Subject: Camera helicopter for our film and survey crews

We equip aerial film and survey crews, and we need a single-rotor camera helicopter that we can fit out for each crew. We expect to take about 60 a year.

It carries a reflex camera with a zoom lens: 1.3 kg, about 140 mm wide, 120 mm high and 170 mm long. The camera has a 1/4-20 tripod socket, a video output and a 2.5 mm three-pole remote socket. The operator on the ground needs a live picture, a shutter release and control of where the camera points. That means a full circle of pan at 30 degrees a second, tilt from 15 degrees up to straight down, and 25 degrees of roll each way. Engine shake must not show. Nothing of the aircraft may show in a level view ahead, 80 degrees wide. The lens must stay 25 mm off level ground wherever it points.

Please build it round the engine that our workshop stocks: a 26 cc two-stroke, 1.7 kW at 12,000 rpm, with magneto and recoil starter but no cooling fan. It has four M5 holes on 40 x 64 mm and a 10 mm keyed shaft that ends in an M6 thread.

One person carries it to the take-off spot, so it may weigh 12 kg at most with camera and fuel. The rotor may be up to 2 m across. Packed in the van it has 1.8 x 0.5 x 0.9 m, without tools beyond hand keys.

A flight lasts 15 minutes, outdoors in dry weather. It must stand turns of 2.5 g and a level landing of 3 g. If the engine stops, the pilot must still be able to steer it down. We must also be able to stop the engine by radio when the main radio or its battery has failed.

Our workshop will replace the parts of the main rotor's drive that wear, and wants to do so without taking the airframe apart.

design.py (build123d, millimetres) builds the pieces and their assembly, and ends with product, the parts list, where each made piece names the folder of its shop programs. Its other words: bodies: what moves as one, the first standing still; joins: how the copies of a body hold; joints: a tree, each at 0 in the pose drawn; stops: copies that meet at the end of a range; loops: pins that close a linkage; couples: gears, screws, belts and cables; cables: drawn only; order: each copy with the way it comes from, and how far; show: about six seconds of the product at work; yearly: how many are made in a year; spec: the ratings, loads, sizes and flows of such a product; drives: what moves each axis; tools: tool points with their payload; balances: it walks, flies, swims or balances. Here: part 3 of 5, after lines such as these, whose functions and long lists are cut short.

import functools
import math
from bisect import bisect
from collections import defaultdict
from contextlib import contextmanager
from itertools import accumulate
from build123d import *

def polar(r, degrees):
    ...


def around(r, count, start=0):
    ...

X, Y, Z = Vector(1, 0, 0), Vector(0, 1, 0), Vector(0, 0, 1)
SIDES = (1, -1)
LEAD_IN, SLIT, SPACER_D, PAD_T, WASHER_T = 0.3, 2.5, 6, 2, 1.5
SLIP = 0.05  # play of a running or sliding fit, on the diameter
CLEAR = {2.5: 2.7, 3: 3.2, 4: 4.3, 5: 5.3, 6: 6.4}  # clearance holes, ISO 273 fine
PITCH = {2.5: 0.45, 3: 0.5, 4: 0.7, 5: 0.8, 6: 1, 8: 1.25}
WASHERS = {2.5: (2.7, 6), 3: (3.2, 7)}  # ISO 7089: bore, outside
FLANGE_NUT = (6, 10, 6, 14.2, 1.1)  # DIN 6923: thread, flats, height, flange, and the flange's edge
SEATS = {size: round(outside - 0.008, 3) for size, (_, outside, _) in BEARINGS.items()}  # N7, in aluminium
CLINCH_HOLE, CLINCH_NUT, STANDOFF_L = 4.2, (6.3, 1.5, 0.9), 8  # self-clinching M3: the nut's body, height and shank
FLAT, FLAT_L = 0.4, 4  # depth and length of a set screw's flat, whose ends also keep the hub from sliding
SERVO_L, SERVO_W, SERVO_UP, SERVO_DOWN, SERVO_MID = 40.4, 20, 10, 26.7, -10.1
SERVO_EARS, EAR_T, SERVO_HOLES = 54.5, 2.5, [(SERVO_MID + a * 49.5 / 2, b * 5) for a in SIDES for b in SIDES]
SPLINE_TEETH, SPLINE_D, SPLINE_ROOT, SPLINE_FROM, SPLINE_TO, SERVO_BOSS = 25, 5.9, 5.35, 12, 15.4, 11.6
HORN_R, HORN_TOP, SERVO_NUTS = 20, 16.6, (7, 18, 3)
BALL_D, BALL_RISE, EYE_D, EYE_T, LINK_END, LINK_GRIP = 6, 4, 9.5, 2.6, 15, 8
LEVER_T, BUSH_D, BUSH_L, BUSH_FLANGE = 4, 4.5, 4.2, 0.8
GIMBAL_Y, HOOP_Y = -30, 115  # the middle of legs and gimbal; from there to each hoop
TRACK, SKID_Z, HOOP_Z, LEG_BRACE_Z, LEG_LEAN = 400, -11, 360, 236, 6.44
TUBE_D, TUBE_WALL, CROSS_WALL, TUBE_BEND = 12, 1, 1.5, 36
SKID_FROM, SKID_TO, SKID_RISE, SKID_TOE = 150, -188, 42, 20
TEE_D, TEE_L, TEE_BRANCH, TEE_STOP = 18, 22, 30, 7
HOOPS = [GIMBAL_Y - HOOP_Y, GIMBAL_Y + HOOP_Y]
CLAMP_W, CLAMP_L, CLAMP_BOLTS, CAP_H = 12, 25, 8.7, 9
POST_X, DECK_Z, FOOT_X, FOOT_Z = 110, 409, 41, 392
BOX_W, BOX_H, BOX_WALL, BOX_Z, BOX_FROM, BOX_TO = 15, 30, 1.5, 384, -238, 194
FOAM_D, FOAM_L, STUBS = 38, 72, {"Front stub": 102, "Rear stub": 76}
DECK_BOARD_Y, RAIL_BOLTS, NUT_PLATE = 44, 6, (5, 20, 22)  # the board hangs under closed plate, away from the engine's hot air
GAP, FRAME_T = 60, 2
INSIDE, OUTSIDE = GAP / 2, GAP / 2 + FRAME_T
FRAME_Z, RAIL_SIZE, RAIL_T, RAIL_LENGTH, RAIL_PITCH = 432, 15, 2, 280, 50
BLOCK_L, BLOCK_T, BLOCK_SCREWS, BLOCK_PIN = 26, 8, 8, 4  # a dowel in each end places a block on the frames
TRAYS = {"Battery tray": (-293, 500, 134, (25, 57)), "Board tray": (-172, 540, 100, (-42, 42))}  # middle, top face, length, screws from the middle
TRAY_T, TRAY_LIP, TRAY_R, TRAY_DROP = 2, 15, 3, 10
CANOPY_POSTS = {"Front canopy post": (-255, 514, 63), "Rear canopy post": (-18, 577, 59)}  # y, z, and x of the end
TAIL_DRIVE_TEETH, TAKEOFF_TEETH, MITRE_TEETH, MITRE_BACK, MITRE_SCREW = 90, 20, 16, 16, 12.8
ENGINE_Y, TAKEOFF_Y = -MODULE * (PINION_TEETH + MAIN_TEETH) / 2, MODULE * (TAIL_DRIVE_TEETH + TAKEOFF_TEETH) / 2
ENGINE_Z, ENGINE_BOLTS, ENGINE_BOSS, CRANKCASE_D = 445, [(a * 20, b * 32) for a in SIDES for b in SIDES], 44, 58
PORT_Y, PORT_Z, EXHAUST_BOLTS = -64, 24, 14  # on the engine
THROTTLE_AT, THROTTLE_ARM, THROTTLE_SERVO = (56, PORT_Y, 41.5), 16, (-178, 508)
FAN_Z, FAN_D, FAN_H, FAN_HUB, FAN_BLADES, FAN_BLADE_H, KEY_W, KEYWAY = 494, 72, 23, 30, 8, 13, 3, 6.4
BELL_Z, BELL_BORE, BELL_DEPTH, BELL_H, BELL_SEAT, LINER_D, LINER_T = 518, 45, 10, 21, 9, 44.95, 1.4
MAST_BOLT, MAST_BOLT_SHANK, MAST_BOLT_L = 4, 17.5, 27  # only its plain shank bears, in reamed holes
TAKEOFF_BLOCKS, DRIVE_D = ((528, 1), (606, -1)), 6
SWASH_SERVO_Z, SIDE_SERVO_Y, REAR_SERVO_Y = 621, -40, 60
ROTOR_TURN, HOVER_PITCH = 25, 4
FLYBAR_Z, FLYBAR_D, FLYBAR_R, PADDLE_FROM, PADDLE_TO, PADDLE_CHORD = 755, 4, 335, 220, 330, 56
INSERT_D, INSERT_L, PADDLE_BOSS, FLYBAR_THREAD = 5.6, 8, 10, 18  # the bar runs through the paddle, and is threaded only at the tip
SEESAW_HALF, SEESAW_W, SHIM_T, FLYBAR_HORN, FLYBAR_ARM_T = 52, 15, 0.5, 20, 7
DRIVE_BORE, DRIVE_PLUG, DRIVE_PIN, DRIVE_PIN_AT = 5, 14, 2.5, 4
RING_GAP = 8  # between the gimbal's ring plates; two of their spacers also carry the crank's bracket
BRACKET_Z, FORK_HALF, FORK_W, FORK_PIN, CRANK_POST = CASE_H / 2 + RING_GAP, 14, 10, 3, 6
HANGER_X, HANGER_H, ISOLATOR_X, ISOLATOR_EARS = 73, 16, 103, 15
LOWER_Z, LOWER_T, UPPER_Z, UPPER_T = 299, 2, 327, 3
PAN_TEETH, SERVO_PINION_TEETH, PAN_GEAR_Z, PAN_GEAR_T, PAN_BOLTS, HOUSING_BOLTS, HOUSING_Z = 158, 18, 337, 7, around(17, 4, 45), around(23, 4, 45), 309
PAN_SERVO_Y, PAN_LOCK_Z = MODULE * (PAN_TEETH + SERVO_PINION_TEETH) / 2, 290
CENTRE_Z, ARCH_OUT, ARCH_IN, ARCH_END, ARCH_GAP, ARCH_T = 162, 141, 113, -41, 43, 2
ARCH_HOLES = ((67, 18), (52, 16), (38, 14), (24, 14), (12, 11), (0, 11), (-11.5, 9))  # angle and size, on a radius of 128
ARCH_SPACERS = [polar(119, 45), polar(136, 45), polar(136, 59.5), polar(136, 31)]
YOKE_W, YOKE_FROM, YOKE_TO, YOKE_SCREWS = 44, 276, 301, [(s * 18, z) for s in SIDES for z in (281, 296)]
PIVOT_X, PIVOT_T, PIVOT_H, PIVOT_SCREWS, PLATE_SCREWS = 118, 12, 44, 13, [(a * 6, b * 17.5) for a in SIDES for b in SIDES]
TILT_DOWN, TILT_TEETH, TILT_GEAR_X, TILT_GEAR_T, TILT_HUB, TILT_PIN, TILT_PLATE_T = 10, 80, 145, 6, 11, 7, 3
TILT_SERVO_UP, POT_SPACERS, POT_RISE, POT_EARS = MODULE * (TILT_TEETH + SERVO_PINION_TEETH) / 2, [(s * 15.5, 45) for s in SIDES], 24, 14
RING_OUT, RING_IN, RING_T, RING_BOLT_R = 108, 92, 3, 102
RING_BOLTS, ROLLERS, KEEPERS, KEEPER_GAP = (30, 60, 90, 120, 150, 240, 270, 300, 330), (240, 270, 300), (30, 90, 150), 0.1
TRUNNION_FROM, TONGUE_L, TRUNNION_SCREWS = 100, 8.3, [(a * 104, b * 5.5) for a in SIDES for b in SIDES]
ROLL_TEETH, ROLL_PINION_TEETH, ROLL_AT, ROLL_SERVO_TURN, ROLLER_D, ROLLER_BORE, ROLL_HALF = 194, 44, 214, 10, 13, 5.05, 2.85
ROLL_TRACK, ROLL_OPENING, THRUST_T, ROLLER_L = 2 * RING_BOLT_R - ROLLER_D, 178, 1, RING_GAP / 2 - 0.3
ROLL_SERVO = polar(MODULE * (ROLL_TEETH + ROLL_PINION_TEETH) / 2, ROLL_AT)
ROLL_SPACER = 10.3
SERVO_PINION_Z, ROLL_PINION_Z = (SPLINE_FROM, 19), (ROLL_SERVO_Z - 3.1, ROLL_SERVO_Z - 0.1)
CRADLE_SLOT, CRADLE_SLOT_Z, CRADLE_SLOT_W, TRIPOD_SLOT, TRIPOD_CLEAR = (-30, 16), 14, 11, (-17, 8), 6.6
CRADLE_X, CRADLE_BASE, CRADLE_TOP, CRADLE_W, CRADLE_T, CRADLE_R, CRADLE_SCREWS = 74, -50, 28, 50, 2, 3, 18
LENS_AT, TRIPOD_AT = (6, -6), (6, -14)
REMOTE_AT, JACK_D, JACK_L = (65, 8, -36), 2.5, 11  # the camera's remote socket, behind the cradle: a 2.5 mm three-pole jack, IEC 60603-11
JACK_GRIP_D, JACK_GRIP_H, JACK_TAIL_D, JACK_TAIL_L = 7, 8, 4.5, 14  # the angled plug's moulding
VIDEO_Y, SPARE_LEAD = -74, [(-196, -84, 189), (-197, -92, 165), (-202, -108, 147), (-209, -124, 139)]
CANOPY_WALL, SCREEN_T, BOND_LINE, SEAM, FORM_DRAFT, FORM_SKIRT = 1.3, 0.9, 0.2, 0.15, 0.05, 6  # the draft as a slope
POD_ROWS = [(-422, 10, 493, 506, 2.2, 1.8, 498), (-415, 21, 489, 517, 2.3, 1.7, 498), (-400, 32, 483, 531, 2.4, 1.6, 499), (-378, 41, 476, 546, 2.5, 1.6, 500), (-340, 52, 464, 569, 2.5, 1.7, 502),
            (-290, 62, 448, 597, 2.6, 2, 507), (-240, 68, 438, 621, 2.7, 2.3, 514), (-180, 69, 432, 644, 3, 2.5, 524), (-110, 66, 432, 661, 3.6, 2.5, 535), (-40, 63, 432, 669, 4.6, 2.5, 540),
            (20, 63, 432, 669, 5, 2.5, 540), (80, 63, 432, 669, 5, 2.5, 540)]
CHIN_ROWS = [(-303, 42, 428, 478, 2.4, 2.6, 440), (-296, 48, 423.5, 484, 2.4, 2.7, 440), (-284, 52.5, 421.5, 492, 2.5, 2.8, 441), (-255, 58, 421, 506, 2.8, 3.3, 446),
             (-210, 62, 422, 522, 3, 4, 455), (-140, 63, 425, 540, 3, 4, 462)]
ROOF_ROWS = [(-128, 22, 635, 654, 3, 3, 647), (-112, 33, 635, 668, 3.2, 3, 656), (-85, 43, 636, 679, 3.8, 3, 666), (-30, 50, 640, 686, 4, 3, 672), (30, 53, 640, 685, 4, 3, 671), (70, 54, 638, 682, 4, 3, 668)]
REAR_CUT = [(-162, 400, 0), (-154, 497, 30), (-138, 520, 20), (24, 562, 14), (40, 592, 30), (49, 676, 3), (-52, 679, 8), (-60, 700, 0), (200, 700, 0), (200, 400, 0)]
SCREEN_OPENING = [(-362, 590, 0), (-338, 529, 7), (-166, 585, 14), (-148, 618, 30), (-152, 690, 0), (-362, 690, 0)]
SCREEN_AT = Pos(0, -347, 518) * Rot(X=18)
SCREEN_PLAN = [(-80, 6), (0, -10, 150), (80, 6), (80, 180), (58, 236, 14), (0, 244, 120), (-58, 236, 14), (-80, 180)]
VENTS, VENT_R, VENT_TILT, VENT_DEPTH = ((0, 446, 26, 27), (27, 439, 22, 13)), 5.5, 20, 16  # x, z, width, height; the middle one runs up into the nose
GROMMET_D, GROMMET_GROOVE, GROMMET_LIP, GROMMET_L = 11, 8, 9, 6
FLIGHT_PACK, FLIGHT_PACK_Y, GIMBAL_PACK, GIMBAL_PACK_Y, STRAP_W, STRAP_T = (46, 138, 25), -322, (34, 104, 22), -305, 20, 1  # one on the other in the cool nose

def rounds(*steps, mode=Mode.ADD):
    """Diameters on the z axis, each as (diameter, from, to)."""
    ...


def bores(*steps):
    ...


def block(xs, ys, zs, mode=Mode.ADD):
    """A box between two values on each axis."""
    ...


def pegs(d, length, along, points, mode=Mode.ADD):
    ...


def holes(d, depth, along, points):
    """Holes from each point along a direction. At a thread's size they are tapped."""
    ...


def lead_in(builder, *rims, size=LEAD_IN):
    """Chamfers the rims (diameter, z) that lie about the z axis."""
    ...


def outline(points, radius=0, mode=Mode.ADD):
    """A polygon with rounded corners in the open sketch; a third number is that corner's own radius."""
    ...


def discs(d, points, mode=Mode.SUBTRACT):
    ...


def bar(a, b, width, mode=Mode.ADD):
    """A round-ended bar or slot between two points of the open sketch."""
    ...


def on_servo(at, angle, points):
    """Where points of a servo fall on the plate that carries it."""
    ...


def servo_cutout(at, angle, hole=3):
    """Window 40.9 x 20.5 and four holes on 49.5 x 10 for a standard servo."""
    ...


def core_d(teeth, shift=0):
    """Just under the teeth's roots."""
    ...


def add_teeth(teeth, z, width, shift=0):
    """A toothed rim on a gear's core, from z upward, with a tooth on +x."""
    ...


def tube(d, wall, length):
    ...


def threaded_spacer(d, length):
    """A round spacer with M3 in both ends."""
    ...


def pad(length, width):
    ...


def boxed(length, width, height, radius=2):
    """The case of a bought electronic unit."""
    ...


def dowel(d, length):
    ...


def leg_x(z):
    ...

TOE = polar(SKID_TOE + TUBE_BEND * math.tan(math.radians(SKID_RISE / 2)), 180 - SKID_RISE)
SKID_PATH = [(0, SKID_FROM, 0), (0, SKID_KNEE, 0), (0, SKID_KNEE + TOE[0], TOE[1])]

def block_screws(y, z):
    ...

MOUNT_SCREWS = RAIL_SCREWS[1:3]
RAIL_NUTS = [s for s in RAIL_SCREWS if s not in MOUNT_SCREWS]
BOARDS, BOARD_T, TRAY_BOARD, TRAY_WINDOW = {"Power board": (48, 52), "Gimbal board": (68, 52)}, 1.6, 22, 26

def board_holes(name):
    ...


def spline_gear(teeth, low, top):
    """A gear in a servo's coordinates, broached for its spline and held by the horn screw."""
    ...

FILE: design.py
def make_roll_pinion():
    return spline_gear(ROLL_PINION_TEETH, *ROLL_PINION_Z)


def make_spline_washer():
    return tube(9, (9 - CLEAR[3]) / 2, WASHER_T)


def make_yoke_block():
    with BuildPart() as p:
        with BuildSketch(Plane.XY.offset(YOKE_FROM)):
            RectangleRounded(YOKE_W, ARCH_GAP, 1)
        extrude(amount=YOKE_TO - YOKE_FROM)
        rounds((23.5, YOKE_TO, HOUSING_Z))
        bores((15, YOKE_FROM, HOUSING_Z), (20 + SLIP, YOKE_FROM + 6, HOUSING_Z))
        lead_in(p, (20 + SLIP, HOUSING_Z))
        block((-YOKE_W, YOKE_W), (-6.5, 6.5), (YOKE_FROM, YOKE_FROM + 6), Mode.SUBTRACT)  # the leads' way out
        holes(CLEAR[4], YOKE_W, X, [(-YOKE_W / 2, 0, PAN_LOCK_Z)])
        for s in SIDES:
            holes(3, 9, Y * -s, [(x, s * ARCH_GAP / 2, z) for x, z in YOKE_SCREWS])
    return p.part


def make_arch():
    with BuildPart() as p:
        with BuildSketch() as arch:
            Circle(ARCH_OUT)
            Circle(ARCH_IN, mode=Mode.SUBTRACT)
            with Locations((0, ARCH_END)):
                Rectangle(3 * ARCH_OUT, ARCH_OUT, align=(Align.CENTER, Align.MAX), mode=Mode.SUBTRACT)
            fillet(arch.vertices().group_by(Axis.Y)[0], 8)
            for s in SIDES:
                for angle, d in ARCH_HOLES:
                    discs(d, [polar(128, 90 - s * (90 - angle))])
                discs(CLEAR[3], [*((s * x, y) for x, y in ARCH_SPACERS), *((s * (PIVOT_X + PIVOT_T / 2), k * PIVOT_SCREWS) for k in SIDES)])
            discs(CLEAR[3], [(x, z - CENTRE_Z) for x, z in YOKE_SCREWS])
        extrude(amount=ARCH_T / 2, both=True)
    return p.part


def make_arch_spacer():
    return threaded_spacer(SPACER_D, ARCH_GAP)


def make_pivot_block():
    """Its seat opens at z = 0, toward the ring."""
    with BuildPart() as p:
        with BuildSketch():
            RectangleRounded(ARCH_GAP, PIVOT_H, 1)
            discs(3, PLATE_SCREWS)
        extrude(amount=PIVOT_T)
        bores((14, 0, PIVOT_T), (SEATS["688"], 0, 5))
        lead_in(p, (SEATS["688"], 0))
        for s in SIDES:
            holes(3, 9, X * -s, [(s * ARCH_GAP / 2, k * PIVOT_SCREWS, PIVOT_T / 2) for k in SIDES])
    return p.part


def make_tilt_servo_plate():
    with BuildPart() as p:
        with BuildSketch():
            outline([(-14, -PIVOT_H / 2), (14, -PIVOT_H / 2), (20.5, 35), (20.5, 55), (14.5, TILT_SERVO_UP + 40), (-14.5, TILT_SERVO_UP + 40), (-20.5, 55), (-20.5, 35)], 4)
            discs(12, [(0, 0)])
            discs(CLEAR[3], [*PLATE_SCREWS, *POT_SPACERS])
            servo_cutout((0, TILT_SERVO_UP), -90)
        extrude(amount=TILT_PLATE_T)
    return p.part


def make_pot_spacer():
    return threaded_spacer(SPACER_D, POT_RISE)


def make_pot_plate():
    with BuildPart() as p:
        with BuildSketch():
            outline([(-10, -POT_EARS - 5), (10, -POT_EARS - 5), (20.5, 50), (-20.5, 50)], 4)
            discs(7, [(0, 0)])
            discs(16, [(0, 31)])
            discs(CLEAR[3], [*POT_SPACERS, *((0, s * POT_EARS) for s in SIDES)])
        extrude(amount=ARCH_T)
    return p.part


def make_potentiometer():
    with BuildPart() as p:
        with BuildSketch():
            bar((0, -POT_EARS), (0, POT_EARS), 8)
            discs(3, [(0, s * POT_EARS) for s in SIDES])
        extrude(amount=4)
        rounds((22, 0, 13))
        bores((4.1, 0, 8))
    return p.part


def make_potentiometer_shaft():
    with BuildPart() as p:
        rounds((4, -16, 8))
    return p.part


def trunnion(end):
    """Along z from the ring's centre; its tongue goes between the ring plates."""
    with BuildPart() as p:
        rounds((20, TRUNNION_FROM, 112), (10.4, 112, PIVOT_X), (8, PIVOT_X, end))
        lead_in(p, (8, end))
        for s in SIDES:
            block((s * RING_GAP / 2, s * 12), (-12, 12), (TRUNNION_FROM, TRUNNION_FROM + TONGUE_L), Mode.SUBTRACT)
        holes(CLEAR[3], 20, X, [(-10, y, z) for z, y in TRUNNION_SCREWS[:2]])
    return p.part


def make_idle_trunnion():
    return trunnion(PIVOT_X + 7)


def make_driven_trunnion():
    end = TILT_GEAR_X + TILT_GEAR_T + 1
    with BuildPart() as p:
        add(trunnion(end))
        bores((4 + SLIP, end - 10, end))
        holes(3, 8, Y, [(0, -4, TILT_GEAR_X - TILT_PIN)])
    return p.part


def make_tilt_gear():
    with BuildPart() as p:
        rounds((core_d(TILT_TEETH), 0, TILT_GEAR_T))
        rounds((20, -TILT_HUB, 0))
        bores((8 + SLIP, -TILT_HUB, TILT_GEAR_T))
        lead_in(p, (8 + SLIP, -TILT_HUB))
        holes(17, TILT_GEAR_T, Z, around(23, 6))
        holes(3, 20, Y, [(0, -10, -TILT_PIN)])
        add_teeth(TILT_TEETH, 0, TILT_GEAR_T)
    return p.part


def make_tilt_pin():
    return dowel(3, 20)

RING_HOLES = [*(polar(RING_BOLT_R, a) for a in RING_BOLTS), *TRUNNION_SCREWS]


def make_front_ring():
    """With the lug that carries the roll servo."""
    with BuildPart() as p:
        with BuildSketch():
            Circle(RING_OUT)
            with Locations(*on_servo(ROLL_SERVO, ROLL_SERVO_TURN, [(SERVO_MID, 0)])):
                RectangleRounded(SERVO_EARS + 3, SERVO_W, 3, rotation=ROLL_SERVO_TURN)
            Circle(RING_IN, mode=Mode.SUBTRACT)
            discs(12, [ROLL_SERVO])
            discs(CLEAR[3], RING_HOLES)
            discs(3, on_servo(ROLL_SERVO, ROLL_SERVO_TURN, SERVO_HOLES))
        extrude(amount=RING_T)
    return p.part


def make_rear_ring():
    with BuildPart() as p:
        with BuildSketch():
            Circle(RING_OUT)
            Circle(RING_IN, mode=Mode.SUBTRACT)
            discs(3, RING_HOLES)
        extrude(amount=RING_T)
    return p.part


def make_ring_spacer():
    return tube(5, (5 - CLEAR[3]) / 2, RING_GAP)


def make_roller():
    return tube(ROLLER_D, (ROLLER_D - ROLLER_BORE) / 2, ROLLER_L)


def make_keeper():
    """A roller over the ring, smaller by the running play. Ring and plates are of one metal."""
    return tube(ROLLER_D - 2 * KEEPER_GAP, (ROLLER_D - ROLLER_BORE) / 2 - KEEPER_GAP, ROLLER_L)


def make_thrust_ring():
    """One lies on each face of the roll ring and slides on the ring plate; the front one carries the camera when it looks down."""
    return tube(ROLL_TRACK - 0.4, ROLL_TRACK / 2 - RING_IN - 0.4, THRUST_T)


def make_roll_servo_spacer():
    return tube(SPACER_D, (SPACER_D - CLEAR[3]) / 2, ROLL_SPACER)


def make_roll_ring():
    """Teeth on its front half, a track for the rollers on its rear half, and two flats for the cradle."""
    with BuildPart() as p:
        rounds((core_d(ROLL_TEETH), 0, ROLL_HALF))
        rounds((ROLL_TRACK, -ROLL_HALF, 0), (2 * RING_IN, -ROLL_HALF - 0.7, ROLL_HALF + 0.7))  # track, and spigots for the thrust rings
        with BuildSketch() as opening:
            Circle(ROLL_OPENING / 2)
            Rectangle(2 * CRADLE_X, 200, mode=Mode.INTERSECT)
            fillet(opening.vertices(), 4)
            for s in SIDES:
                bar((s * 83, -8), (s * 83, 8), 9)
        extrude(amount=RING_GAP, both=True, mode=Mode.SUBTRACT)
        for s in SIDES:
            holes(3, 13, X * s, [(s * CRADLE_X, k * CRADLE_SCREWS, 0) for k in SIDES])
        add_teeth(ROLL_TEETH, 0, ROLL_HALF)
    return p.part


def make_cradle():
    """Slotted, so that the camera can be balanced."""
    inner, floor = CRADLE_X - CRADLE_T, CRADLE_BASE + CRADLE_T
    with BuildPart() as p:
        with BuildSketch():
            outline([(-CRADLE_X, CRADLE_TOP, 0), (-CRADLE_X, CRADLE_BASE, CRADLE_R + CRADLE_T), (CRADLE_X, CRADLE_BASE, CRADLE_R + CRADLE_T), (CRADLE_X, CRADLE_TOP, 0),
                     (inner, CRADLE_TOP, 0), (inner, floor, CRADLE_R), (-inner, floor, CRADLE_R), (-inner, CRADLE_TOP, 0)])
        extrude(amount=CRADLE_W / 2, both=True)
        holes(CLEAR[3], 2 * CRADLE_X, X, [(-CRADLE_X, k * CRADLE_SCREWS, 0) for k in SIDES])
        with BuildSketch(Plane.YZ):
            for s in SIDES:
                bar(*((y, s * CRADLE_SLOT_Z) for y in CRADLE_SLOT), CRADLE_SLOT_W)
        extrude(amount=CRADLE_X, both=True, mode=Mode.SUBTRACT)
        with BuildSketch(Plane.XZ.offset(-CRADLE_BASE)):
            bar(*((TRIPOD_AT[0], z) for z in TRIPOD_SLOT), TRIPOD_CLEAR)  # 1/4-20 tripod screw
        extrude(amount=-CRADLE_T, mode=Mode.SUBTRACT)
    return p.part


def make_camera():
    """A reflex camera with zoom lens and petal hood, in the ring's frame."""
    floor, (x, y) = CRADLE_BASE + CRADLE_T, LENS_AT
    with BuildPart() as p:
        with BuildSketch(Plane.XY.offset(-48)):
            outline([(-67, floor, 5), (64, floor, 5), (66, 26, 16), (30, 38, 20), (-30, 38, 20), (-68, 32, 14)])
        extrude(amount=54)
        fillet(p.edges().group_by(Axis.Z)[0] + p.edges().group_by(Axis.Z)[-1], 4)
        with BuildPart() as grip:
            block((-69, -36), (floor + 0.5, floor + 76), (-20, 33))
            fillet(grip.edges().filter_by(Axis.Y), 14)
            fillet(grip.edges().group_by(Axis.Y)[-1], 7)
        with BuildSketch(Plane.XZ.offset(-25)):  # prism and flash
            with Locations((x, -10)):
                RectangleRounded(66, 84, 12)
        with BuildSketch(Plane.XZ.offset(-55)):
            with Locations((x, -8)):
                RectangleRounded(56, 86, 14)
        with BuildSketch(Plane.XZ.offset(-68)):
            with Locations((x, -14)):
                RectangleRounded(36, 62, 12)
        loft(ruled=True)
        pegs(22, 16, Y, [(50, 27, -22)])  # mode dial
        pegs(11, 5, Y, [(-52, floor + 75, 19)])  # shutter
        for d, low, high in ((66, 0, 18), (72, 18, 48), (69, 48, 54), (73, 54, 76), (68, 76, 88), (76, 88, 122)):
            pegs(d, high - low, Z, [(x, y, low)])
        holes(71, 28, -Z, [(x, y, 122)])
        with BuildSketch(Plane.YZ):  # petals
            with Locations((y, 126)):
                Ellipse(28, 20)
        extrude(amount=60, both=True, mode=Mode.SUBTRACT)
        holes(6.35, 7, Y, [(TRIPOD_AT[0], floor, TRIPOD_AT[1])])  # 1/4-20 socket
        holes(JACK_GRIP_D + 1, JACK_GRIP_H, X, [REMOTE_AT])  # remote socket, in a shallow recess
        holes(JACK_D, JACK_L + 1, -X, [REMOTE_AT])
    return p.part


def make_shutter_plug():
    """Its shoulder on z = 0, and the lead leaves along x. The tip releases, the ring focuses, and the sleeve is their return."""
    with BuildPart() as p:
        rounds((JACK_D, -JACK_L, 0), (JACK_GRIP_D, 0, JACK_GRIP_H))
        lead_in(p, (JACK_D, -JACK_L), (JACK_GRIP_D, JACK_GRIP_H), size=0.6)
        pegs(JACK_TAIL_D, JACK_TAIL_L, X, [(0, 0, JACK_GRIP_H / 2)])
    return p.part


def make_tripod_screw():
    with BuildPart() as p:
        rounds((6.35, -7, 0), (15, 0, 7))
        lead_in(p, (15, 7), size=1.5)
    return p.part


def make_transmitter_bracket():
    with BuildPart() as p:
        with BuildSketch(Plane.XZ):
            Circle(11)
            outline([(0, -11), (-40, -11), (-40, -6), (-14, -2), (0, 8)], 1.5)
            discs(TUBE_D + 0.2, [(0, 0)])
        extrude(amount=14, both=True)
    return p.part


def make_video_transmitter():
    """It hangs from its top face; a white radome closes the front."""
    return boxed(28, 84, 36, 3)


def make_radome():
    return boxed(20, 28, 3, 5)


def make_lead_plug():
    """It hangs on the transmitter's spare lead, which comes in along z."""
    return boxed(13, 7, 16, 1.5)


def make_tray_sensor():
    return boxed(22, 18, 6, 1)


# ---------------------------------------------------------------- canopy


def quarter(half, mid, to, power, count=12):
    """Points at even steps round a quarter superellipse, each with its heading: from the widest line, drafted to the seam, and on past it as a skirt."""
    rise = to - mid
    draft = math.copysign(FORM_DRAFT, rise)
    at = lambda x, share: Vector(x, 0, mid + (rise - draft * half) * share + draft * (half - x))
    fine = [*(at(half * math.cos(t) ** (2 / power), math.sin(t) ** (2 / power)) for t in (k * math.pi / 400 for k in range(200))), at(0, 1), at(-FORM_SKIRT, 1)]
    steps = [b - a for a, b in zip(fine, fine[1:])]
    run = [0, *accumulate(s.length for s in steps)]
    marks = [(min(bisect(run, s := run[-1] * k / count), len(steps)) - 1, s) for k in range(1, count + 1)]
    lean = max(2.1 - power, 0.03) * half / abs(rise) * 0.6
    return [(fine[0], Vector(-lean, 0, math.copysign(1, rise)).normalized()), *((fine[i] + steps[i].normalized() * (s - run[i]), steps[i].normalized()) for i, s in marks)]


def evenly(rows, count=22):
    """Rows at even steps, on curves through the given ones that never overshoot them."""
    steps = [math.hypot(b[0] - a[0], max(abs(v - u) for u, v in zip(a[1:4], b[1:4]))) for a, b in zip(rows, rows[1:])]
    rates = [[(v - u) / h for u, v in zip(a, b)] for a, b, h in zip(rows, rows[1:], steps)]
    slopes = [rates[0], *([2 * p * q / (p + q) if p * q > 0 else 0 for p, q in zip(a, b)] for a, b in zip(rates, rates[1:])), rates[-1]]
    for i in range(count):
        s, k = i * sum(steps) / (count - 1), 0
        while k < len(steps) - 1 and s > steps[k]:
            s, k = s - steps[k], k + 1
        t, h = s / steps[k], steps[k]
        yield [(1 + 2 * t) * (1 - t) ** 2 * a + t * (1 - t) ** 2 * h * p + t * t * (3 - 2 * t) * b + t * t * (t - 1) * h * q for a, b, p, q in zip(rows[k], rows[k + 1], slopes[k], slopes[k + 1])]


def pod(rows, wall, count):
    """A smooth left half through rows, a wall's thickness inside them; both ends are drafted."""
    rows, sections = list(evenly(rows, count)), []
    skin = [{1: quarter(half, mid, high, above), -1: quarter(half, mid, low, below)} for _, half, low, high, above, below, mid in rows]
    for k, (y, *_) in enumerate(rows):
        before, after, end, skew, edges = max(k - 1, 0), min(k + 1, count - 1), (k == 0) - (k == count - 1), FORM_DRAFT * (1 - 2 * k / (count - 1)), []
        for s in SIDES:
            points = []
            for j, (point, heading) in enumerate(skin[k][s]):
                out = Y.cross(heading) * s if j else X
                slope = out.dot(skin[after][s][j][0] - skin[before][s][j][0]) / (rows[after][0] - rows[before][0])
                point -= out * wall * (math.hypot(1, slope) - end * slope)
                points.append(point + Y * (y + end * wall + skew * point.X))
            ways = [(heading + Y * skew * heading.X) * (points[2] - points[1]).length for _, heading in (skin[k][s][0], skin[k][s][-1])]
            edges.append(Edge.make_spline(points, ways, parameters=list(range(len(points))), scale=False))
        sections.append(Wire([*edges, Edge.make_line(edges[0] @ 1, edges[1] @ 1)]))
    return Solid.make_loft(sections)


def canopy_body(wall, mode=Mode.ADD):
    for rows, count in ((POD_ROWS, 30), (CHIN_ROWS, 24), (ROOF_ROWS, 14)):
        add(pod(rows, wall, count), mode=mode)


def sketched(points):
    with BuildSketch() as s:
        outline(points)
    return s.sketch


def vent(x, z, width, height):
    """A slot in the chin, square to the cutter that comes from ahead and below."""
    plane = Plane((x, CHIN_ROWS[0][0], z), x_dir=X, z_dir=(-Y).rotate(Axis.X, VENT_TILT))
    with BuildSketch(plane.offset(-VENT_DEPTH)) as s:
        RectangleRounded(width, height, VENT_R)
    return s.sketch


@functools.cache
def make_left_canopy():
    with BuildPart() as p:
        canopy_body(0)
        canopy_body(CANOPY_WALL, Mode.SUBTRACT)
        split(bisect_by=Plane.YZ.offset(SEAM / 2))
        for points in (REAR_CUT, SCREEN_OPENING):
            extrude(Plane.YZ * sketched(points), amount=100, both=True, mode=Mode.SUBTRACT)
        for sizes in VENTS:
            extrude(vent(*sizes), amount=2 * VENT_DEPTH, mode=Mode.SUBTRACT)
        holes(GROMMET_GROOVE, 20, X, [(reach - 5, y, z) for y, z, reach in CANOPY_POSTS.values()])
    return p.part


def make_right_canopy():
    with BuildPart() as p:
        mirror(make_left_canopy(), Plane.YZ)
    return p.part


def screen_body(wall):
    """Both halves of the nose, in the windscreen's frame."""
    with BuildPart() as p:
        add(pod(POD_ROWS, wall, 30))
        split(bisect_by=Plane.YZ)
        mirror(about=Plane.YZ)
    return SCREEN_AT.inverse() * p.part


def make_windscreen():
    """A smoked pane, bonded over the opening; its lower edge lies on z = 0."""
    with BuildPart() as p:
        add(screen_body(-BOND_LINE - SCREEN_T))
        add(screen_body(-BOND_LINE), mode=Mode.SUBTRACT)
        extrude(sketched(SCREEN_PLAN), amount=100, mode=Mode.INTERSECT)
    return p.part


def make_grommet():
    with BuildPart() as p:
        rounds((GROMMET_D, 0, 1.8), (GROMMET_GROOVE, 1.8, GROMMET_L - 1.8), (GROMMET_LIP, GROMMET_L - 1.8, GROMMET_L))
        bores((CLEAR[3], 0, GROMMET_L))
        lead_in(p, (GROMMET_D, 0), (GROMMET_LIP, GROMMET_L), size=0.8)
    return p.part


def make_canopy_knob():
    with BuildPart() as p:
        rounds((3, -12, 0), (10, 0, 5))
        fillet(p.edges().sort_by(Axis.Z)[-1], 2.5)
    return p.part


# ---------------------------------------------------------------- electrics


def circuit_board(name):
    with BuildPart() as p:
        with BuildSketch():
            RectangleRounded(*BOARDS[name], 2)
            discs(CLEAR[3], board_holes(name))
        extrude(amount=BOARD_T)
    return p.part


def make_power_board():
    return circuit_board("Power board")


def make_gimbal_board():
    return circuit_board("Gimbal board")


def make_standoff():
    return tube(CLINCH_HOLE, (CLINCH_HOLE - 3) / 2, STANDOFF_L)


def make_flight_battery():
    return boxed(*FLIGHT_PACK)


def make_gimbal_battery():
    return boxed(*GIMBAL_PACK)


def make_flight_battery_pad():
    return pad(40, 70)


def make_gimbal_battery_pad():
    return pad(30, 90)


def make_flight_battery_strap():
    """A closed band round both packs and the tray."""
    low = PAD_T + FLIGHT_PACK[2]
    half = [(INSIDE, -TRAY_LIP), (INSIDE, 0), (FLIGHT_PACK[0] / 2, low), (GIMBAL_PACK[0] / 2, low + PAD_T + GIMBAL_PACK[2])]
    corners = half + [(-x, z) for x, z in half[::-1]]
    with BuildPart() as p:
        with BuildSketch(Plane.XZ):
            outline(corners)
            offset(amount=STRAP_T)
            outline(corners, mode=Mode.SUBTRACT)
        extrude(amount=STRAP_W / 2, both=True)
    return p.part


def make_flight_controller():
    return boxed(44, 36, 16)


def make_receiver():
    return boxed(42, 26, 13)


def make_ignition_cutout():
    return boxed(36, 20, 11)


def make_main_switch():
    with BuildPart() as p:
        add(boxed(30, 14, 12))
        block((-5, 0), (-2, 2), (12, 16))
    return p.part


# ---------------------------------------------------------------- what each piece is made of, or bought as

ALU, ALU_HARD, ALU_SHEET = "aluminium 6061-T6", "aluminium 7075-T6", "aluminium 5052-H32"
ACETAL, NYLON, STEEL, STAINLESS, BRASS = "acetal (POM)", "PA12", "alloy steel 42CrMo4", "stainless steel 303", "brass C360"
BLACK, GOLD, PALE, BRIGHT = "#202022 anodised aluminium", "#c9a85a anodised aluminium", "#cfc6b4 anodised aluminium", "aluminium"
PIECES = {}


def made(material, finish, *names, **more):
    PIECES.update({name: {"folder": name.lower().replace(" ", "_"), "material": material, "finish": finish, **more} for name in names})


def bought(name, sold_as, material, finish, grams, *threads, **more):
    PIECES[name] = {"bought": sold_as, "material": material, "finish": finish, **({"grams": grams} if grams else {}), **({"threads": list(threads)} if threads else {}), **more}


def thread(d, start, end, male=False, pitch=None):
    return {"male": male, "d": d, "pitch": pitch or PITCH[d], "from": list(start), "to": list(end)}


def bought_servo(name, sold_as, grams):
    bought(name, sold_as, "pa6, glass-filled", "black plastic", grams - 2)
    bought(f"{name} spline", sold_as, "brass", "brass", 2, thread(3, Z * SPLINE_TO, Z * (SPLINE_TO - 7)))


BALL_LINK = "ball link M2.5 with captive 6 mm ball"
bought("Link ball", BALL_LINK, "steel", "steel", 0.8)
bought("Link end", BALL_LINK, "pa6", "black plastic", 0.4, thread(2.5, X * LINK_END, X * (LINK_END - LINK_GRIP - 0.5)))
bought("Servo horn", "aluminium servo horn, 25-tooth spline, M2.5 at 20 mm", "aluminium", BLACK, 2, thread(2.5, (HORN_R, 0, HORN_TOP), (HORN_R, 0, HORN_TOP - LEVER_T)))
made(BRASS, "brass", "Pivot bush", "Slider ring")
made(ALU, BRIGHT, "Servo nut plate")
PIECES["Clinch nut"] = {"bought": "CLINCH M3"}

made(ALU, BRIGHT, "Leg hoop", "Skid", "Leg brace", "Nut plate", *STUBS)
made(ALU, PALE, "Cross tube", "Deck post", "Clamp cap", "Frame foot")
made("aluminium 6063-T6", "#c4c2c0 anodised aluminium", "Deck rail")
made(ALU, BLACK, "Deck plate")
made(NYLON, "white plastic", "Tee")
bought("Skid sleeve", "rubber skid sleeve for 12 mm tube", "rubber", "#23306e rubber", 2)
bought("Skid plug", "ribbed tube plug for 12 x 1 tube", "LDPE", "black plastic", 1)
bought("Foam roll", "foam grip tube 38 x 12 x 72", "foam", "black foam", 6)
bought("Strap", "webbing carrying strap 28 mm", "fabric", "black fabric", 12)

made(ALU_HARD, BLACK, "Side frame", "Gear hub", "Lift collar")
made("aluminium 6063-T6", GOLD, "Frame rail")
made(ALU, BLACK, "Mast block", "Takeoff block", "Boom clamp", "Frame spacer", "Servo spacer", "Engine mount", "Mast collar", "Fan")
made(ALU, BRIGHT, "Pinion washer", "Takeoff spacer", *CANOPY_POSTS)
made(ALU, BRIGHT, "Clutch bell", threads=[thread(8, Z * (BELL_H - 2.5), Z * BELL_DEPTH)])
made(ALU_SHEET, BLACK, *TRAYS)
made("case-hardening steel 16MnCr5", "steel", "Freewheel sleeve")
made(NYLON, "black plastic", "Fan shroud", "Mitre case")
made(STEEL, "blackened steel", "Clutch", "Mast", "Takeoff shaft", "Pull pin")
made(STEEL, "blackened steel", "Pinion", threads=[thread(8, Z * -4, Z * (BELL_DEPTH - BELL_H), male=True)])
made("phenolic laminate", "#6b4a2f plastic", "Clutch liner")
made(ACETAL, "black plastic", "Main gear", "Tail drive gear")
made(BRASS, "brass", "Takeoff pinion", "Hub washer")
ENGINE = "two-stroke petrol engine 26 cc, 1.7 kW at 12,000 rpm, with magneto, carburettor and recoil starter"
bought("Engine", ENGINE, "aluminium", "dark grey paint", 1100, *(thread(5, (x, y, 0), (x, y, 10)) for x, y in ENGINE_BOLTS),
       *(thread(5, (-OUTSIDE - 2, PORT_Y + s * EXHAUST_BOLTS, PORT_Z), (-OUTSIDE + 10, PORT_Y + s * EXHAUST_BOLTS, PORT_Z)) for s in SIDES))
bought("Crankshaft", ENGINE, "steel", "steel", None, thread(6, Z * (FAN_Z - ENGINE_Z + 10), Z * (FAN_Z - ENGINE_Z + 20), male=True))
bought("Nut M6", "flange nut M6, smooth, class 8, zinc plated, DIN 6923", "steel, class 8", "zinc steel", 3.8, thread(6, Z * 0, Z * FLANGE_NUT[2]))
bought("Throttle", ENGINE, "steel", "steel", 6, thread(2.5, (-THROTTLE_ARM, 0, 0), (-THROTTLE_ARM, 0, -LEVER_T)))
bought("Recoil starter", ENGINE, "aluminium", "dark grey paint", 400)
bought("Starter grip", ENGINE, "pa6", "black plastic", 6)
bought("Mast bolt", "shanked mast bolt M4 x 27, class 12.9, ground shank 17.5", "steel", "blackened steel", None, thread(MAST_BOLT, Z * -MAST_BOLT_SHANK, Z * -MAST_BOLT_L, male=True))
PIECES["Block pin"] = {"bought": f"ISO2338 {BLOCK_PIN}x8"}
bought("Silencer", "aluminium silencer for 26 cc engines, side outlet, with gasket", "aluminium", BLACK, 190)
bought("One-way bearing", "one-way roller clutch with needle bearings HFL1426, 14 x 20 x 26, 17.3 N m", "steel", "steel", 20)
bought("Mitre gear", "steel mitre gear, module 1, 16 teeth, bore 6", "steel", "steel", 8, thread(3, (6.5, 0, MITRE_SCREW), (3, 0, MITRE_SCREW)))
bought("Fuel tank", "HDPE fuel tank 500 ml with stopper and weighted pickup", "HDPE", "dark grey plastic", 55)
bought("Tank stopper", "HDPE fuel tank 500 ml with stopper and weighted pickup", "rubber NBR", "dark grey plastic", 15)
bought("Hall sensor", "Hall speed sensor 5 V", "ABS", "black plastic", 2)
PIECES["Magnet"] = {"bought": "MAGNET 4x2"}
bought_servo("Swash servo", "digital servo, standard size, 2 N m, 0.16 s, 7.4 V 2.6 A", 60)
bought_servo("Throttle servo", "servo, standard size, 0.4 N m, 0.19 s, 7.4 V 1 A", 40)

made(ALU_HARD, BRIGHT, "Swash inner", "Swash outer")
made(ALU_HARD, GOLD, "Rotor hub", "Seesaw", "Flybar arm", "Mixer")
made(ALU, GOLD, "Guide collar", "Head button")
made(ALU_HARD, BLACK, "Blade grip", "Pitch arm", "Washout arm")
made(ACETAL, "black plastic", "Washout base")
bought("Damper", "rotor head damper 8 x 14 x 8, NBR 80 Shore A", "rubber NBR", "black rubber", None)
made(STEEL, "blackened steel", "Spindle", "Spindle washer")
made(STEEL, "blackened steel", "Flybar", threads=[thread(4, Z * s * FLYBAR_R, Z * s * (FLYBAR_R - FLYBAR_THREAD), male=True) for s in SIDES])
made(NYLON, "light grey plastic", "Paddle")
bought("Paddle insert", "knurled heat-set insert M4 x 8", "brass", "brass", None, thread(4, Z * 0, Z * INSERT_L))
bought("Main blade", "carbon main rotor blade 800 mm, 14 mm root with plates and 5 mm bush, nose-weighted, in matched pairs, to 2,000 rpm", "carbon fibre laminate", "#e4ddd6 paint", 270)
bought("Swash ball", "spherical plain bearing 10 x 19, PTFE-lined, sliding bore", "bronze", "brass", 6)
bought("Swash ball race", "spherical plain bearing 10 x 19, PTFE-lined, sliding bore", "steel", "steel", 4)
for name in ("Radius link", "Swash arm"):
    bought(name, f"nylon {name.lower()} with captive 6 mm ball", "pa6", "black plastic", 1)
    bought(f"{name} ball", f"nylon {name.lower()} with captive 6 mm ball", "steel", "steel", 0.8)
for name, size in (("Spindle shim", "8 x 10.5 x 1"), ("Thrust washer", "12 x 15.8 x 1"), ("Seesaw shim", "3 x 4.3 x 0.5"), ("Flybar shim", "4 x 5.6 x 0.5")):
    bought(name, f"steel shim washer {size}", "steel", "steel", None)
PIECES["Guide pin"] = {"bought": "ISO2338 2x24"}
PIECES["Button pin"] = {"bought": "ISO2338 2x8"}
PIECES["Jam nut"] = {"bought": "ISO4032 M4"}
PIECES.update({f"Washer M{d}": {"bought": f"ISO7089 M{d}"} for d in WASHERS})

made(ALU, BLACK, "Boom", "Servo post", "Tail case", "Tail cover", "Tail grip", "Pitch plate", "Crank bracket", "Bell crank")
made(ALU_HARD, BLACK, "Fin", "Stabiliser")
made(ALU, "#55555c anodised aluminium", "Boom brace")
made(ALU, GOLD, "Brace clamp", "Brace end")
made(ALU, BRIGHT, "Shaft carrier", "Tail spacer")
made("stainless steel 304", "stainless steel", "Drive shaft")
made(STAINLESS, "stainless steel", "Shaft plug", "Crank post")
made(STEEL, "blackened steel", "Tail shaft", "Tail hub", "Gear stub")
made("phosphor bronze", "bronze", "Pitch sleeve")
bought("Tail blade", "carbon tail rotor blade 105 mm, 5 mm root with 3 mm bush, in matched pairs", "carbon fibre laminate", "black plastic", 8)
bought("Bearing holder", "torque tube bearing holder for a 25 mm boom and a 686 bearing, NBR", "rubber NBR", "black rubber", None)
made(NYLON, "#1f4a8c plastic", "Brace bridge")
bought("Cable tie", "nylon cable tie 4.8 mm", "pa6", "black plastic", 1)
PIECES["Drive pin"] = {"bought": f"ISO2338 {DRIVE_PIN}x10"}
PIECES["Fork pin"] = {"bought": f"ISO2338 {FORK_PIN}x10"}
bought("Tail thrust washer", "steel shim washer 7.8 x 10.8 x 0.5", "steel", "steel", None)
bought("Tail washer", "hardened steel shim washer 3.2 x 8 x 1", "steel", "steel", None)
bought_servo("Tail servo", "digital tail servo, standard size, 1 N m, 0.07 s, 7.4 V 2 A", 55)

made(ALU, BLACK, "Hanger", threads=[thread(4, Y * HANGER_H, Y * TUBE_D / 2)])
made(ALU, BLACK, "Hanger bush", threads=[thread(4, Z * 0, Z * 15)])
PIECES["Hanger cap"] = {**PIECES["Clamp cap"], "finish": BLACK}
made(ALU, PALE, "Lower plate", "Upper plate", "Pan housing", "Pan shaft", "Yoke block", "Arch", "Arch spacer", "Pivot block", "Pot spacer", "Pot plate", "Front ring", "Rear ring", "Ring spacer", "Roll ring")
made(ALU, BLACK, "Tilt servo plate", "Roll servo spacer")
made(ALU_HARD, PALE, "Idle trunnion", "Driven trunnion")
made(ALU_SHEET, BLACK, "Cradle")
made(ACETAL, "black plastic", "Pan gear", "Roller", "Keeper", "Isolator stop")
made(ACETAL, "#e8e2d4 plastic", "Tilt gear", "Thrust ring")
made(BRASS, "brass", "Servo pinion", "Roll pinion")
made(STAINLESS, "stainless steel", "Spline washer")
made(NYLON, "black plastic", "Transmitter bracket")
ISOLATOR = "cup vibration isolator, 10 N at 3 mm, M4"
bought("Isolator cup", ISOLATOR, "aluminium", BRIGHT, 9, *(thread(3, (s * ISOLATOR_EARS, 0, 0), (s * ISOLATOR_EARS, 0, -3.5)) for s in SIDES))
bought("Isolator core", ISOLATOR, "steel in silicone", "light grey plastic", 6, thread(4, Z * (LOWER_Z + LOWER_T - UPPER_Z), Z * (LOWER_Z + LOWER_T - UPPER_Z + 9)))
bought("Potentiometer", "servo potentiometer 5 k, 4 mm shaft", "aluminium", BRIGHT, 12, *(thread(3, (0, s * POT_EARS, 0), (0, s * POT_EARS, 4)) for s in SIDES))
bought("Potentiometer shaft", "servo potentiometer 5 k, 4 mm shaft", "steel", "steel", 3)
bought("Camera", "reflex camera with zoom lens and own battery", "PC", "black plastic", 1300, thread(6.35, (TRIPOD_AT[0], CRADLE_BASE + CRADLE_T, TRIPOD_AT[1]), (TRIPOD_AT[0], CRADLE_BASE + CRADLE_T + 7, TRIPOD_AT[1]), pitch=1.27))
bought("Shutter plug", "angled 2.5 mm three-pole jack plug, moulded on its lead", "PVC", "black plastic", 2)
bought("Tripod screw", "tripod thumb screw 1/4-20", "steel", "steel", 9, thread(6.35, Z * 0, Z * -7, male=True, pitch=1.27))
bought("Video transmitter", "video transmitter 12 V 0.5 A with patch antenna", "aluminium", BLACK, 85)
bought("Radome", "video transmitter 12 V 0.5 A with patch antenna", "ABS", "white plastic", 3)
bought("Lead plug", "two-pole keyed power socket with shrouded contacts", "pa6", "red plastic", 2)
bought("Tray sensor", "inertial sensor module, I2C, 5 V", "ABS", "black plastic", 5)
bought_servo("Roll servo", "position servo, 300 degrees between its own stops, standard size, 0.83 N m, 0.19 s, 6 V 1.2 A", 55)  # 34 degrees each way at the ring
bought_servo("Gimbal servo", "endless servo, standard size, 0.83 N m, 0.19 s, 6 V 1.2 A", 55)
bought_servo("Pan servo", "multi-turn servo with magnetic encoder, 10 turns, standard size, 0.83 N m, 0.19 s, 6 V 1.2 A", 55)  # it knows the pan angle, and so never winds up the leads
PIECES["Tilt pin"] = {"bought": "ISO2338 3x20"}
PIECES["Hanger rod"] = {"bought": "ROD M4x60"}

made("ABS", "#f2cf1d paint", "Left canopy", "Right canopy")
made("PETG", "#26262a plastic", "Windscreen")
made("FR4", "green", "Power board", "Gimbal board")
bought("Canopy knob", "thumb screw M3 x 12", "steel", "steel", 3, thread(3, Z * 0, Z * -12, male=True))
bought("Grommet", "rubber grommet 3 x 8 x 11", "rubber NBR", "black rubber", None)
PIECES["Standoff"] = {"bought": f"STANDOFF M3x{STANDOFF_L}"}
bought("Flight battery", "LiPo pack 2S 7.4 V 6000 mAh with protection and thermistor", "PVC", "#3a3a40 plastic", 300)
bought("Gimbal battery", "LiPo pack 3S 11.1 V 2200 mAh with protection and thermistor", "PVC", "#b4b4b8 plastic", 170)
for name in ("Flight battery", "Gimbal battery"):
    bought(f"{name} pad", "self-adhesive hook-and-loop pad, 2 mm", "foam", "black foam", 1)
bought("Flight battery strap", "hook-and-loop battery strap 20 mm", "fabric", "black fabric", 4)
bought("Flight controller", "helicopter flight controller with gyros, barometer and governor, 7.4 V 0.3 A", "aluminium", BLACK, 45)
bought("Receiver", "2.4 GHz receiver, serial bus, 7.4 V 0.1 A", "ABS", "black plastic", 15)
bought("Ignition cutout", "radio ignition cut-out with own receiver and cell, grounds the magneto", "ABS", "#b02020 plastic", 25)
bought("Main switch", "slide switch harness 20 A", "ABS", "black plastic", 15)


# ---------------------------------------------------------------- placing: each call adds copies, their body and a step of the assembly
# Every screw that goes into metal without a lock nut is set in medium threadlocker.

AT, BODIES, STEPS = defaultdict(list), defaultdict(list, frame=[]), [[]]
JOINS, JOINTS, LOOPS, COUPLES, DRIVES, CABLES, BLOCKS = [], [], [], [], [], [], {}


def seat(point, z_dir=Z, x_dir=None):
    return Location(Plane(point, x_dir=x_dir, z_dir=z_dir))


def spot(place, *point):
    return (place * Pos(*point)).position


def way(place, direction=Z):
    return spot(place, direction) - place.position


def listed(vector):
    return [round(v, 4) for v in vector]


def copy_of(piece, body, place):
    AT[piece].append(place)
    BODIES[body].append(name := f"{piece}-{len(AT[piece])}")
    return name


def step(names, come, travel=40, **more):
    STEPS[-1].append({"put": names, **({"from": listed(come.normalized()), "travel": travel} if come else {}), **more})


def put(piece, body, place, come=None, travel=40, **joined):
    """One copy, brought in from a direction; joined: press=copy, glue=[copies] and the like."""
    step([name := copy_of(piece, body, place)], come, travel)
    for how, others in joined.items():
        JOINS.extend([name, other, how] for other in ([others] if isinstance(others, str) else others))
    return name


@contextmanager
def group(name, come=None, travel=60, **more):
    """What is put inside is built aside, and then brought in as one."""
    STEPS.append([])
    yield
    steps = STEPS.pop()
    STEPS[-1].append({"group": name, "steps": steps})
    step([f"@{name}"], come, travel, **more)


def screws(d, length, body, points, out, place=Location(), kind="Screw"):
    """Screws whose heads bear at points of a place and look toward out."""
    piece = f"{kind} M{d}x{length}"
    PIECES[piece] = {"bought": {"Screw": "ISO4762", "Button screw": "ISO7380", "Set screw": "ISO4026"}[kind] + f" M{d}x{length}", "finish": "blackened steel"}
    step([copy_of(piece, body, place * seat(p, out)) for p in points], way(place, out), length + 2)


def set_screw(d, length, body, tip, out, place=Location()):
    screws(d, length, body, [Vector(tip) + out * length], out, place, "Set screw")


def flat_screw(body, shaft_d, centre, out, place):
    """An M3 set screw on the flat of a shaft."""
    set_screw(3, 4, body, Vector(centre) + out * (shaft_d / 2 - FLAT), out, place)


def end_screw(body, place):
    """A screw and washer in the end of a shaft or post."""
    put("Washer M3", body, place, way(place), 10)
    screws(3, 8, body, [Z * SHIM_T], Z, place, "Button screw")


def nut(d, body, point, out, place=Location()):
    PIECES[f"Nut M{d}"] = {"bought": f"ISO10511 M{d}"}
    put(f"Nut M{d}", body, place * seat(point, out), way(place, out), 15)


def clinch_nuts(sheet, points, out, place=Location()):
    for p in points:
        put("Clinch nut", "frame", place * seat(p, out), way(place, out), 5, press=sheet)


def bearing(size, place, come, housing, inner_body, travel=20, how="press"):
    """A ball bearing pressed or bonded into a housing; gives its inner ring."""
    PIECES.update({f"Bearing {size} {ring}": {"bought": f"BEARING {size}"} for ring in ("inner", "outer")})
    outer_body = next(body for body, names in BODIES.items() if housing in names)
    inner, outer = copy_of(f"Bearing {size} inner", inner_body, place), copy_of(f"Bearing {size} outer", outer_body, place)
    step([inner, outer], come, travel)
    JOINS.append([outer, housing, how])
    return inner


def joint(name, on, at, axis, kind="hinge", **more):
    """The body of that name moves on another."""
    JOINTS.append({"name": name, "type": kind, "on": on, "moves": name, "at": listed(at), "axis": listed(axis), **more})


def servo(piece, name, on, place, come, turn=0, travel=45, **more):
    """A servo whose spline, turned by so many degrees, is the body of that name; gives case and spline."""
    pair = [copy_of(piece, on, place), copy_of(f"{piece} spline", name, place * Rot(Z=turn))]
    step(pair, way(place, come), travel)
    joint(name, on, spot(place, 0, 0, SERVO_UP), way(place), **more)
    return pair


def servo_screws(body, place, length, from_top):
    screws(3, length, body, [(x, y, EAR_T * from_top) for x, y in SERVO_HOLES], Z if from_top else -Z, place)


def servo_bolts(place, length, heads, come):
    """Screws from outside the frame, their heads at that height of the servo, into a nut plate behind each ear."""
    for x, _ in SERVO_HOLES[::2]:
        put("Servo nut plate", "frame", place * Pos(x, 0, EAR_T if heads < 0 else -SERVO_NUTS[2]), come, 25)
    screws(3, length, "frame", [(x, y, heads) for x, y in SERVO_HOLES], -Z if heads < 0 else Z, place, "Button screw")


def place_of(name):
    piece, number = name.rsplit("-", 1)
    return AT[piece][int(number) - 1]


def servo_horn(body, spline):
    """Gives the body and the face for its link's ball."""
    put("Servo horn", body, place := place_of(spline), way(place), 10)
    screws(3, 6, body, [Z * HORN_TOP], Z, place, "Button screw")
    return body, place * Pos(HORN_R, 0, HORN_TOP)


def pivot(body, face):
    """The bush and screw on which a lever turns; face: where they stand on the piece that carries them."""
    put("Pivot bush", body, face, way(face), 8)
    screws(2.5, 10, body, [Z * (BUSH_L + BUSH_FLANGE)], Z, face, "Button screw")


def eye(piece, ball_piece, link, body, face, toward):
    """A link's eye with its ball, which stands on a face of another body."""
    centre = spot(face, 0, 0, BALL_RISE)
    along = (toward - centre).normalized()
    place = seat(centre, way(face) - along * way(face).dot(along), along)
    return [copy_of(piece, link, place), copy_of(ball_piece, body, face * Pos(0, 0, BALL_RISE))], along

def ball_link(name, first, second, come):
    """A threaded rod with two ball ends, between faces of two bodies, each given as (body, face)."""
    a, b = (spot(face, 0, 0, BALL_RISE) for _, face in (first, second))
    length = math.floor((b - a).length - 2 * (LINK_END - LINK_GRIP))
    PIECES[f"Rod M2.5x{length}"] = {"bought": f"ROD M2.5x{length}"}
    with group(name, come, 20):
        put(f"Rod M2.5x{length}", name, seat((a + b) / 2 + (b - a).normalized() * length / 2, b - a))
        for (body, face), toward in ((first, b), (second, a)):
            pair, along = eye("Link end", "Link ball", name, body, face, toward)
            step(pair, -along, 12)
    for body, face in (first, second):
        screws(2.5, 12, body, [Z * 2 * BALL_RISE], Z, face)
    joint(name, first[0], a, (b - a).normalized(), "ball")
    LOOPS.append({"type": "ball", "between": [name, second[0]], "at": listed(b), "axis": listed(way(second[1]))})


def hinged_link(piece, name, first, second, come):
    """A radius link on its pivot on the first (body, face); the ball's screw follows with ball_screw()."""
    hinge, centre = spot(first[1], 0, 0, BUSH_L / 2), spot(second[1], 0, 0, BALL_RISE)
    step(eye(piece, f"{piece} ball", name, *second, hinge)[0], come, 15)
    pivot(*first)
    joint(name, first[0], hinge, way(first[1]))
    LOOPS.append({"type": "ball", "between": [name, second[0]], "at": listed(centre), "axis": listed(way(second[1]))})


def ball_screw(body, face):
    screws(2.5, 12, body, [Z * 2 * BALL_RISE], Z, face)


def gears(follows, drive, ratio, follower, driver):
    COUPLES.append({"follows": follows, "drive": drive, "ratio": ratio, "between": [follower, driver]})


def drive(name, by, rated, peak, speed):
    DRIVES.append({"joint": name, "by": by, "rated": rated, "peak": peak, "speed": speed})


def cable(d, finish, *through):
    """through: (body, point) or (body, point, direction); a direction left out follows the neighbours."""
    points = [Vector(t[1]) for t in through]
    heading = lambda k: (points[k] - points[max(k - 1, 0)]).normalized() + (points[k + 1] - points[k]).normalized() if 0 < k < len(points) - 1 else points[min(k + 1, len(points) - 1)] - points[max(k - 1, 0)]
    CABLES.append({"d": d, "finish": finish, "through": [[t[0], listed(points[k]), listed((Vector(t[2]) if len(t) > 2 else heading(k)).normalized())] for k, t in enumerate(through)]})


def copies(piece, shape):
    return [place * shape for place in AT[piece]]


def sorted_joints():
    """The joints from the frame outward."""
    on = {j["moves"]: j["on"] for j in JOINTS}
    depth = lambda body: 1 + depth(on[body]) if body in on else 0
    return sorted(JOINTS, key=lambda j: depth(j["moves"]))


# ---------------------------------------------------------------- legs and deck


def clamp_seat(x, y, up):
    """Of a split clamp on the top of a hoop, whose long half points up or down."""
    return seat((x, y, HOOP_Z), X, Y * up)


def close_clamp(cap, place, hoop):
    put(cap, "frame", place * Rot(Z=180), way(place, -Y), 20, clamp=hoop)
    screws(3, 16, "frame", [(s * CLAMP_BOLTS, -CAP_H, 0) for s in SIDES], -Y, place)


def build_legs():
    """Gives the two hoops."""
    leg = lambda side: Vector(-side * math.sin(math.radians(LEG_LEAN)), 0, math.cos(math.radians(LEG_LEAN)))

    def hoop_with_tees(y, inward):
        hoop = put("Leg hoop", "frame", Pos(0, y, 0))
        return hoop, [put("Tee", "frame", seat((s * leg_x(LEG_BRACE_Z), y, LEG_BRACE_Z), inward, leg(s)), -leg(s), 270, glue=hoop) for s in SIDES]

    front, tees = hoop_with_tees(HOOPS[0], Y)
    braces = [put("Leg brace", "frame", seat((s * leg_x(LEG_BRACE_Z), HOOPS[0] + TEE_STOP, LEG_BRACE_Z), Y), Y, glue=tee) for s, tee in zip(SIDES, tees)]
    put("Transmitter bracket", "frame", Pos(-leg_x(LEG_BRACE_Z), VIDEO_Y, LEG_BRACE_Z), Y, 180, glue=braces[1])
    with group("rear hoop", Y, 40):
        rear, tees = hoop_with_tees(HOOPS[1], -Y)
    JOINS.extend([tee, brace, "glue"] for tee, brace in zip(tees, braces))
    for s in SIDES:
        at = Pos(s * TRACK / 2, 0, SKID_Z)
        with group("left skid" if s > 0 else "right skid", -leg(s), 40):
            skid = put("Skid", "frame", at)
            toe = Vector(0, *TOE).normalized()
            put("Skid plug", "frame", at * seat(SKID_PATH[-1], toe), toe, 20, press=skid)
            put("Skid sleeve", "frame", at * seat((0, HOOPS[0] - TEE_L / 2 - 1, 0), -Y), Y, 340, press=skid)
            for y, hoop in zip(HOOPS, (front, rear)):
                put("Tee", "frame", at * seat((0, y, 0), leg(s), Y), Y, SKID_FROM - y + 20, glue=[skid, hoop])
    return front, rear


def build_deck(hoops):
    """The gimbal's hangers go on first; the deck is built on the bench and then clamped on."""
    for y, hoop in zip(HOOPS, hoops):
        for s in SIDES:
            put("Hanger", "frame", place := clamp_seat(s * HANGER_X, y, -1), -Z, clamp=hoop)
            close_clamp("Hanger cap", place, hoop)
    with group("deck", Z, 40):
        plate = put("Deck plate", "frame", Pos(0, GIMBAL_Y, FOOT_Z))
        board_at = seat((0, GIMBAL_Y + DECK_BOARD_Y, FOOT_Z - TRAY_T), -Z, X)
        standoffs("Gimbal board", plate, board_at)
        board("Gimbal board", board_at)
        for y, hoop in zip(HOOPS, hoops):
            for s in SIDES:
                put("Frame foot", "frame", seat((s * FOOT_X, y, DECK_Z), X, Y), Z)
            screws(3, 8, "frame", [(s * FOOT_X, y, FOOT_Z - TRAY_T) for s in SIDES], -Z)
            put("Cross tube", "frame", seat((-POST_X - CLAMP_W / 2, y, DECK_Z), X, -Z), X, 240)
            for s in SIDES:
                set_screw(4, 5, "frame", (s * FOOT_X, y + TUBE_D / 2, DECK_Z), Y)
                put("Deck post", "frame", clamp_seat(s * POST_X, y, 1), X * s, 30, clamp=hoop)
        for s in SIDES:
            put("Deck rail", "frame", Pos(s * (POST_X + (CLAMP_W + BOX_W) / 2), 0, BOX_Z) * Rot(Y=90 - 90 * s), X * s, 30)
            for y, end in zip(HOOPS, (-Y, Y)):
                put("Nut plate", "frame", seat((s * (POST_X + CLAMP_W / 2 + BOX_WALL + NUT_PLATE[0] / 2), y, BOX_Z), Y, X), end, 130)
            screws(3, 20, "frame", [(s * (POST_X - CLAMP_W / 2), y + k * RAIL_BOLTS, BOX_Z) for y in HOOPS for k in SIDES], X * -s)
        for y, piece, ahead in zip(HOOPS, STUBS, (-1, 1)):
            for s in SIDES[::-1]:
                place = seat((s * POST_X, y + ahead * CLAMP_L / 2, DECK_Z), Y * ahead)
                peg = put(piece, "frame", place, Y * ahead)
                screws(5, 35, "frame", [Z * -CLAMP_L], -Z, place)
                roll = put("Foam roll", "frame", place * Pos(0, 0, 3), Y * ahead, 110, press=peg)
    for y, hoop in zip(HOOPS, hoops):
        for s in SIDES:
            close_clamp("Clamp cap", clamp_seat(s * POST_X, y, 1), hoop)
    step([strap := copy_of("Strap", "frame", seat((POST_X, HOOPS[1] + 62, DECK_Z), -Y, X))], None, in_place="tied")
    JOINS.append([strap, roll, "tie"])


# ---------------------------------------------------------------- airframe, built up on the right side frame


def frame_screws(side, points, length=10):
    screws(3, length, "frame", [(side * OUTSIDE, y, z) for y, z in points], X * side)


def side_frame(side):
    frame = put("Side frame", "frame", seat((side * (INSIDE + FRAME_T / 2) - FRAME_T / 2, 0, 0), X, Y))
    clinch_nuts(frame, [(side * INSIDE, y, z) for y, z in RAIL_NUTS], X * -side)
    for piece, (y, z, _) in CANOPY_POSTS.items():
        put(piece, "frame", seat((side * OUTSIDE, y, z), X * side), X * side, 10)
        screws(3, 8, "frame", [(side * INSIDE, y, z)], X * -side, kind="Button screw")
    return frame


def side_servo(name, side):
    """It drops into the closed frames from above; gives the face of its horn."""
    place = seat((side * (INSIDE - EAR_T), SIDE_SERVO_Y, SWASH_SERVO_Z), X * side, Y)
    pair = servo("Swash servo", name, "frame", place, Y * side, travel=32, range=[-25, 25])
    servo_bolts(place, 8, EAR_T + FRAME_T, Z)
    drive(name, pair, 0.7, 2, 375)
    return servo_horn(name, pair[1])


def block_with_bearing(piece, size, y, z, up, body):
    """Gives the inner ring."""
    place = seat((0, y, z), Z * up, X)
    BLOCKS[y, z + up * BLOCK_T / 2] = name = put(piece, "frame", place)
    return bearing(size, place * Pos(0, 0, BLOCK_T - 5), Z * up, name, body)


def fix_blocks(side, y, blocks):
    """The dowel, then the two screws, in one end of each block."""
    centres = [(y, z + up * BLOCK_T / 2) for z, up in blocks]
    for centre in centres:
        put("Pull pin" if y == ENGINE_Y else "Block pin", "frame", seat((side * OUTSIDE, *centre), X * -side), X * side, 10, press=BLOCKS[centre])
    frame_screws(side, [p for centre in centres for p in block_screws(*centre)])


def frame_rail(side):
    """Two of its screws also hold the engine mount."""
    put("Frame rail", "frame", Pos(side * OUTSIDE, GIMBAL_Y, FRAME_Z) * Rot(Z=90 - 90 * side), X * side, 20)
    for length, points in ((12, MOUNT_SCREWS), (6, RAIL_NUTS)):
        screws(3, length, "frame", [(side * (OUTSIDE + RAIL_T), y, z) for y, z in points], X * side, kind="Button screw")


def mast_bolt(z, across):
    rotor = Rot(Z=ROTOR_TURN)
    put("Mast bolt", "main rotor", rotor * seat((0, across / 2, z), Y), way(rotor, Y), MAST_BOLT_L + 2)
    nut(MAST_BOLT, "main rotor", (0, -across / 2, z), -Y, rotor)


def mitre(body, place, come, travel=25):
    name = put("Mitre gear", body, place, come, travel)
    flat_screw(body, DRIVE_D, Z * MITRE_SCREW, X, place)
    return name
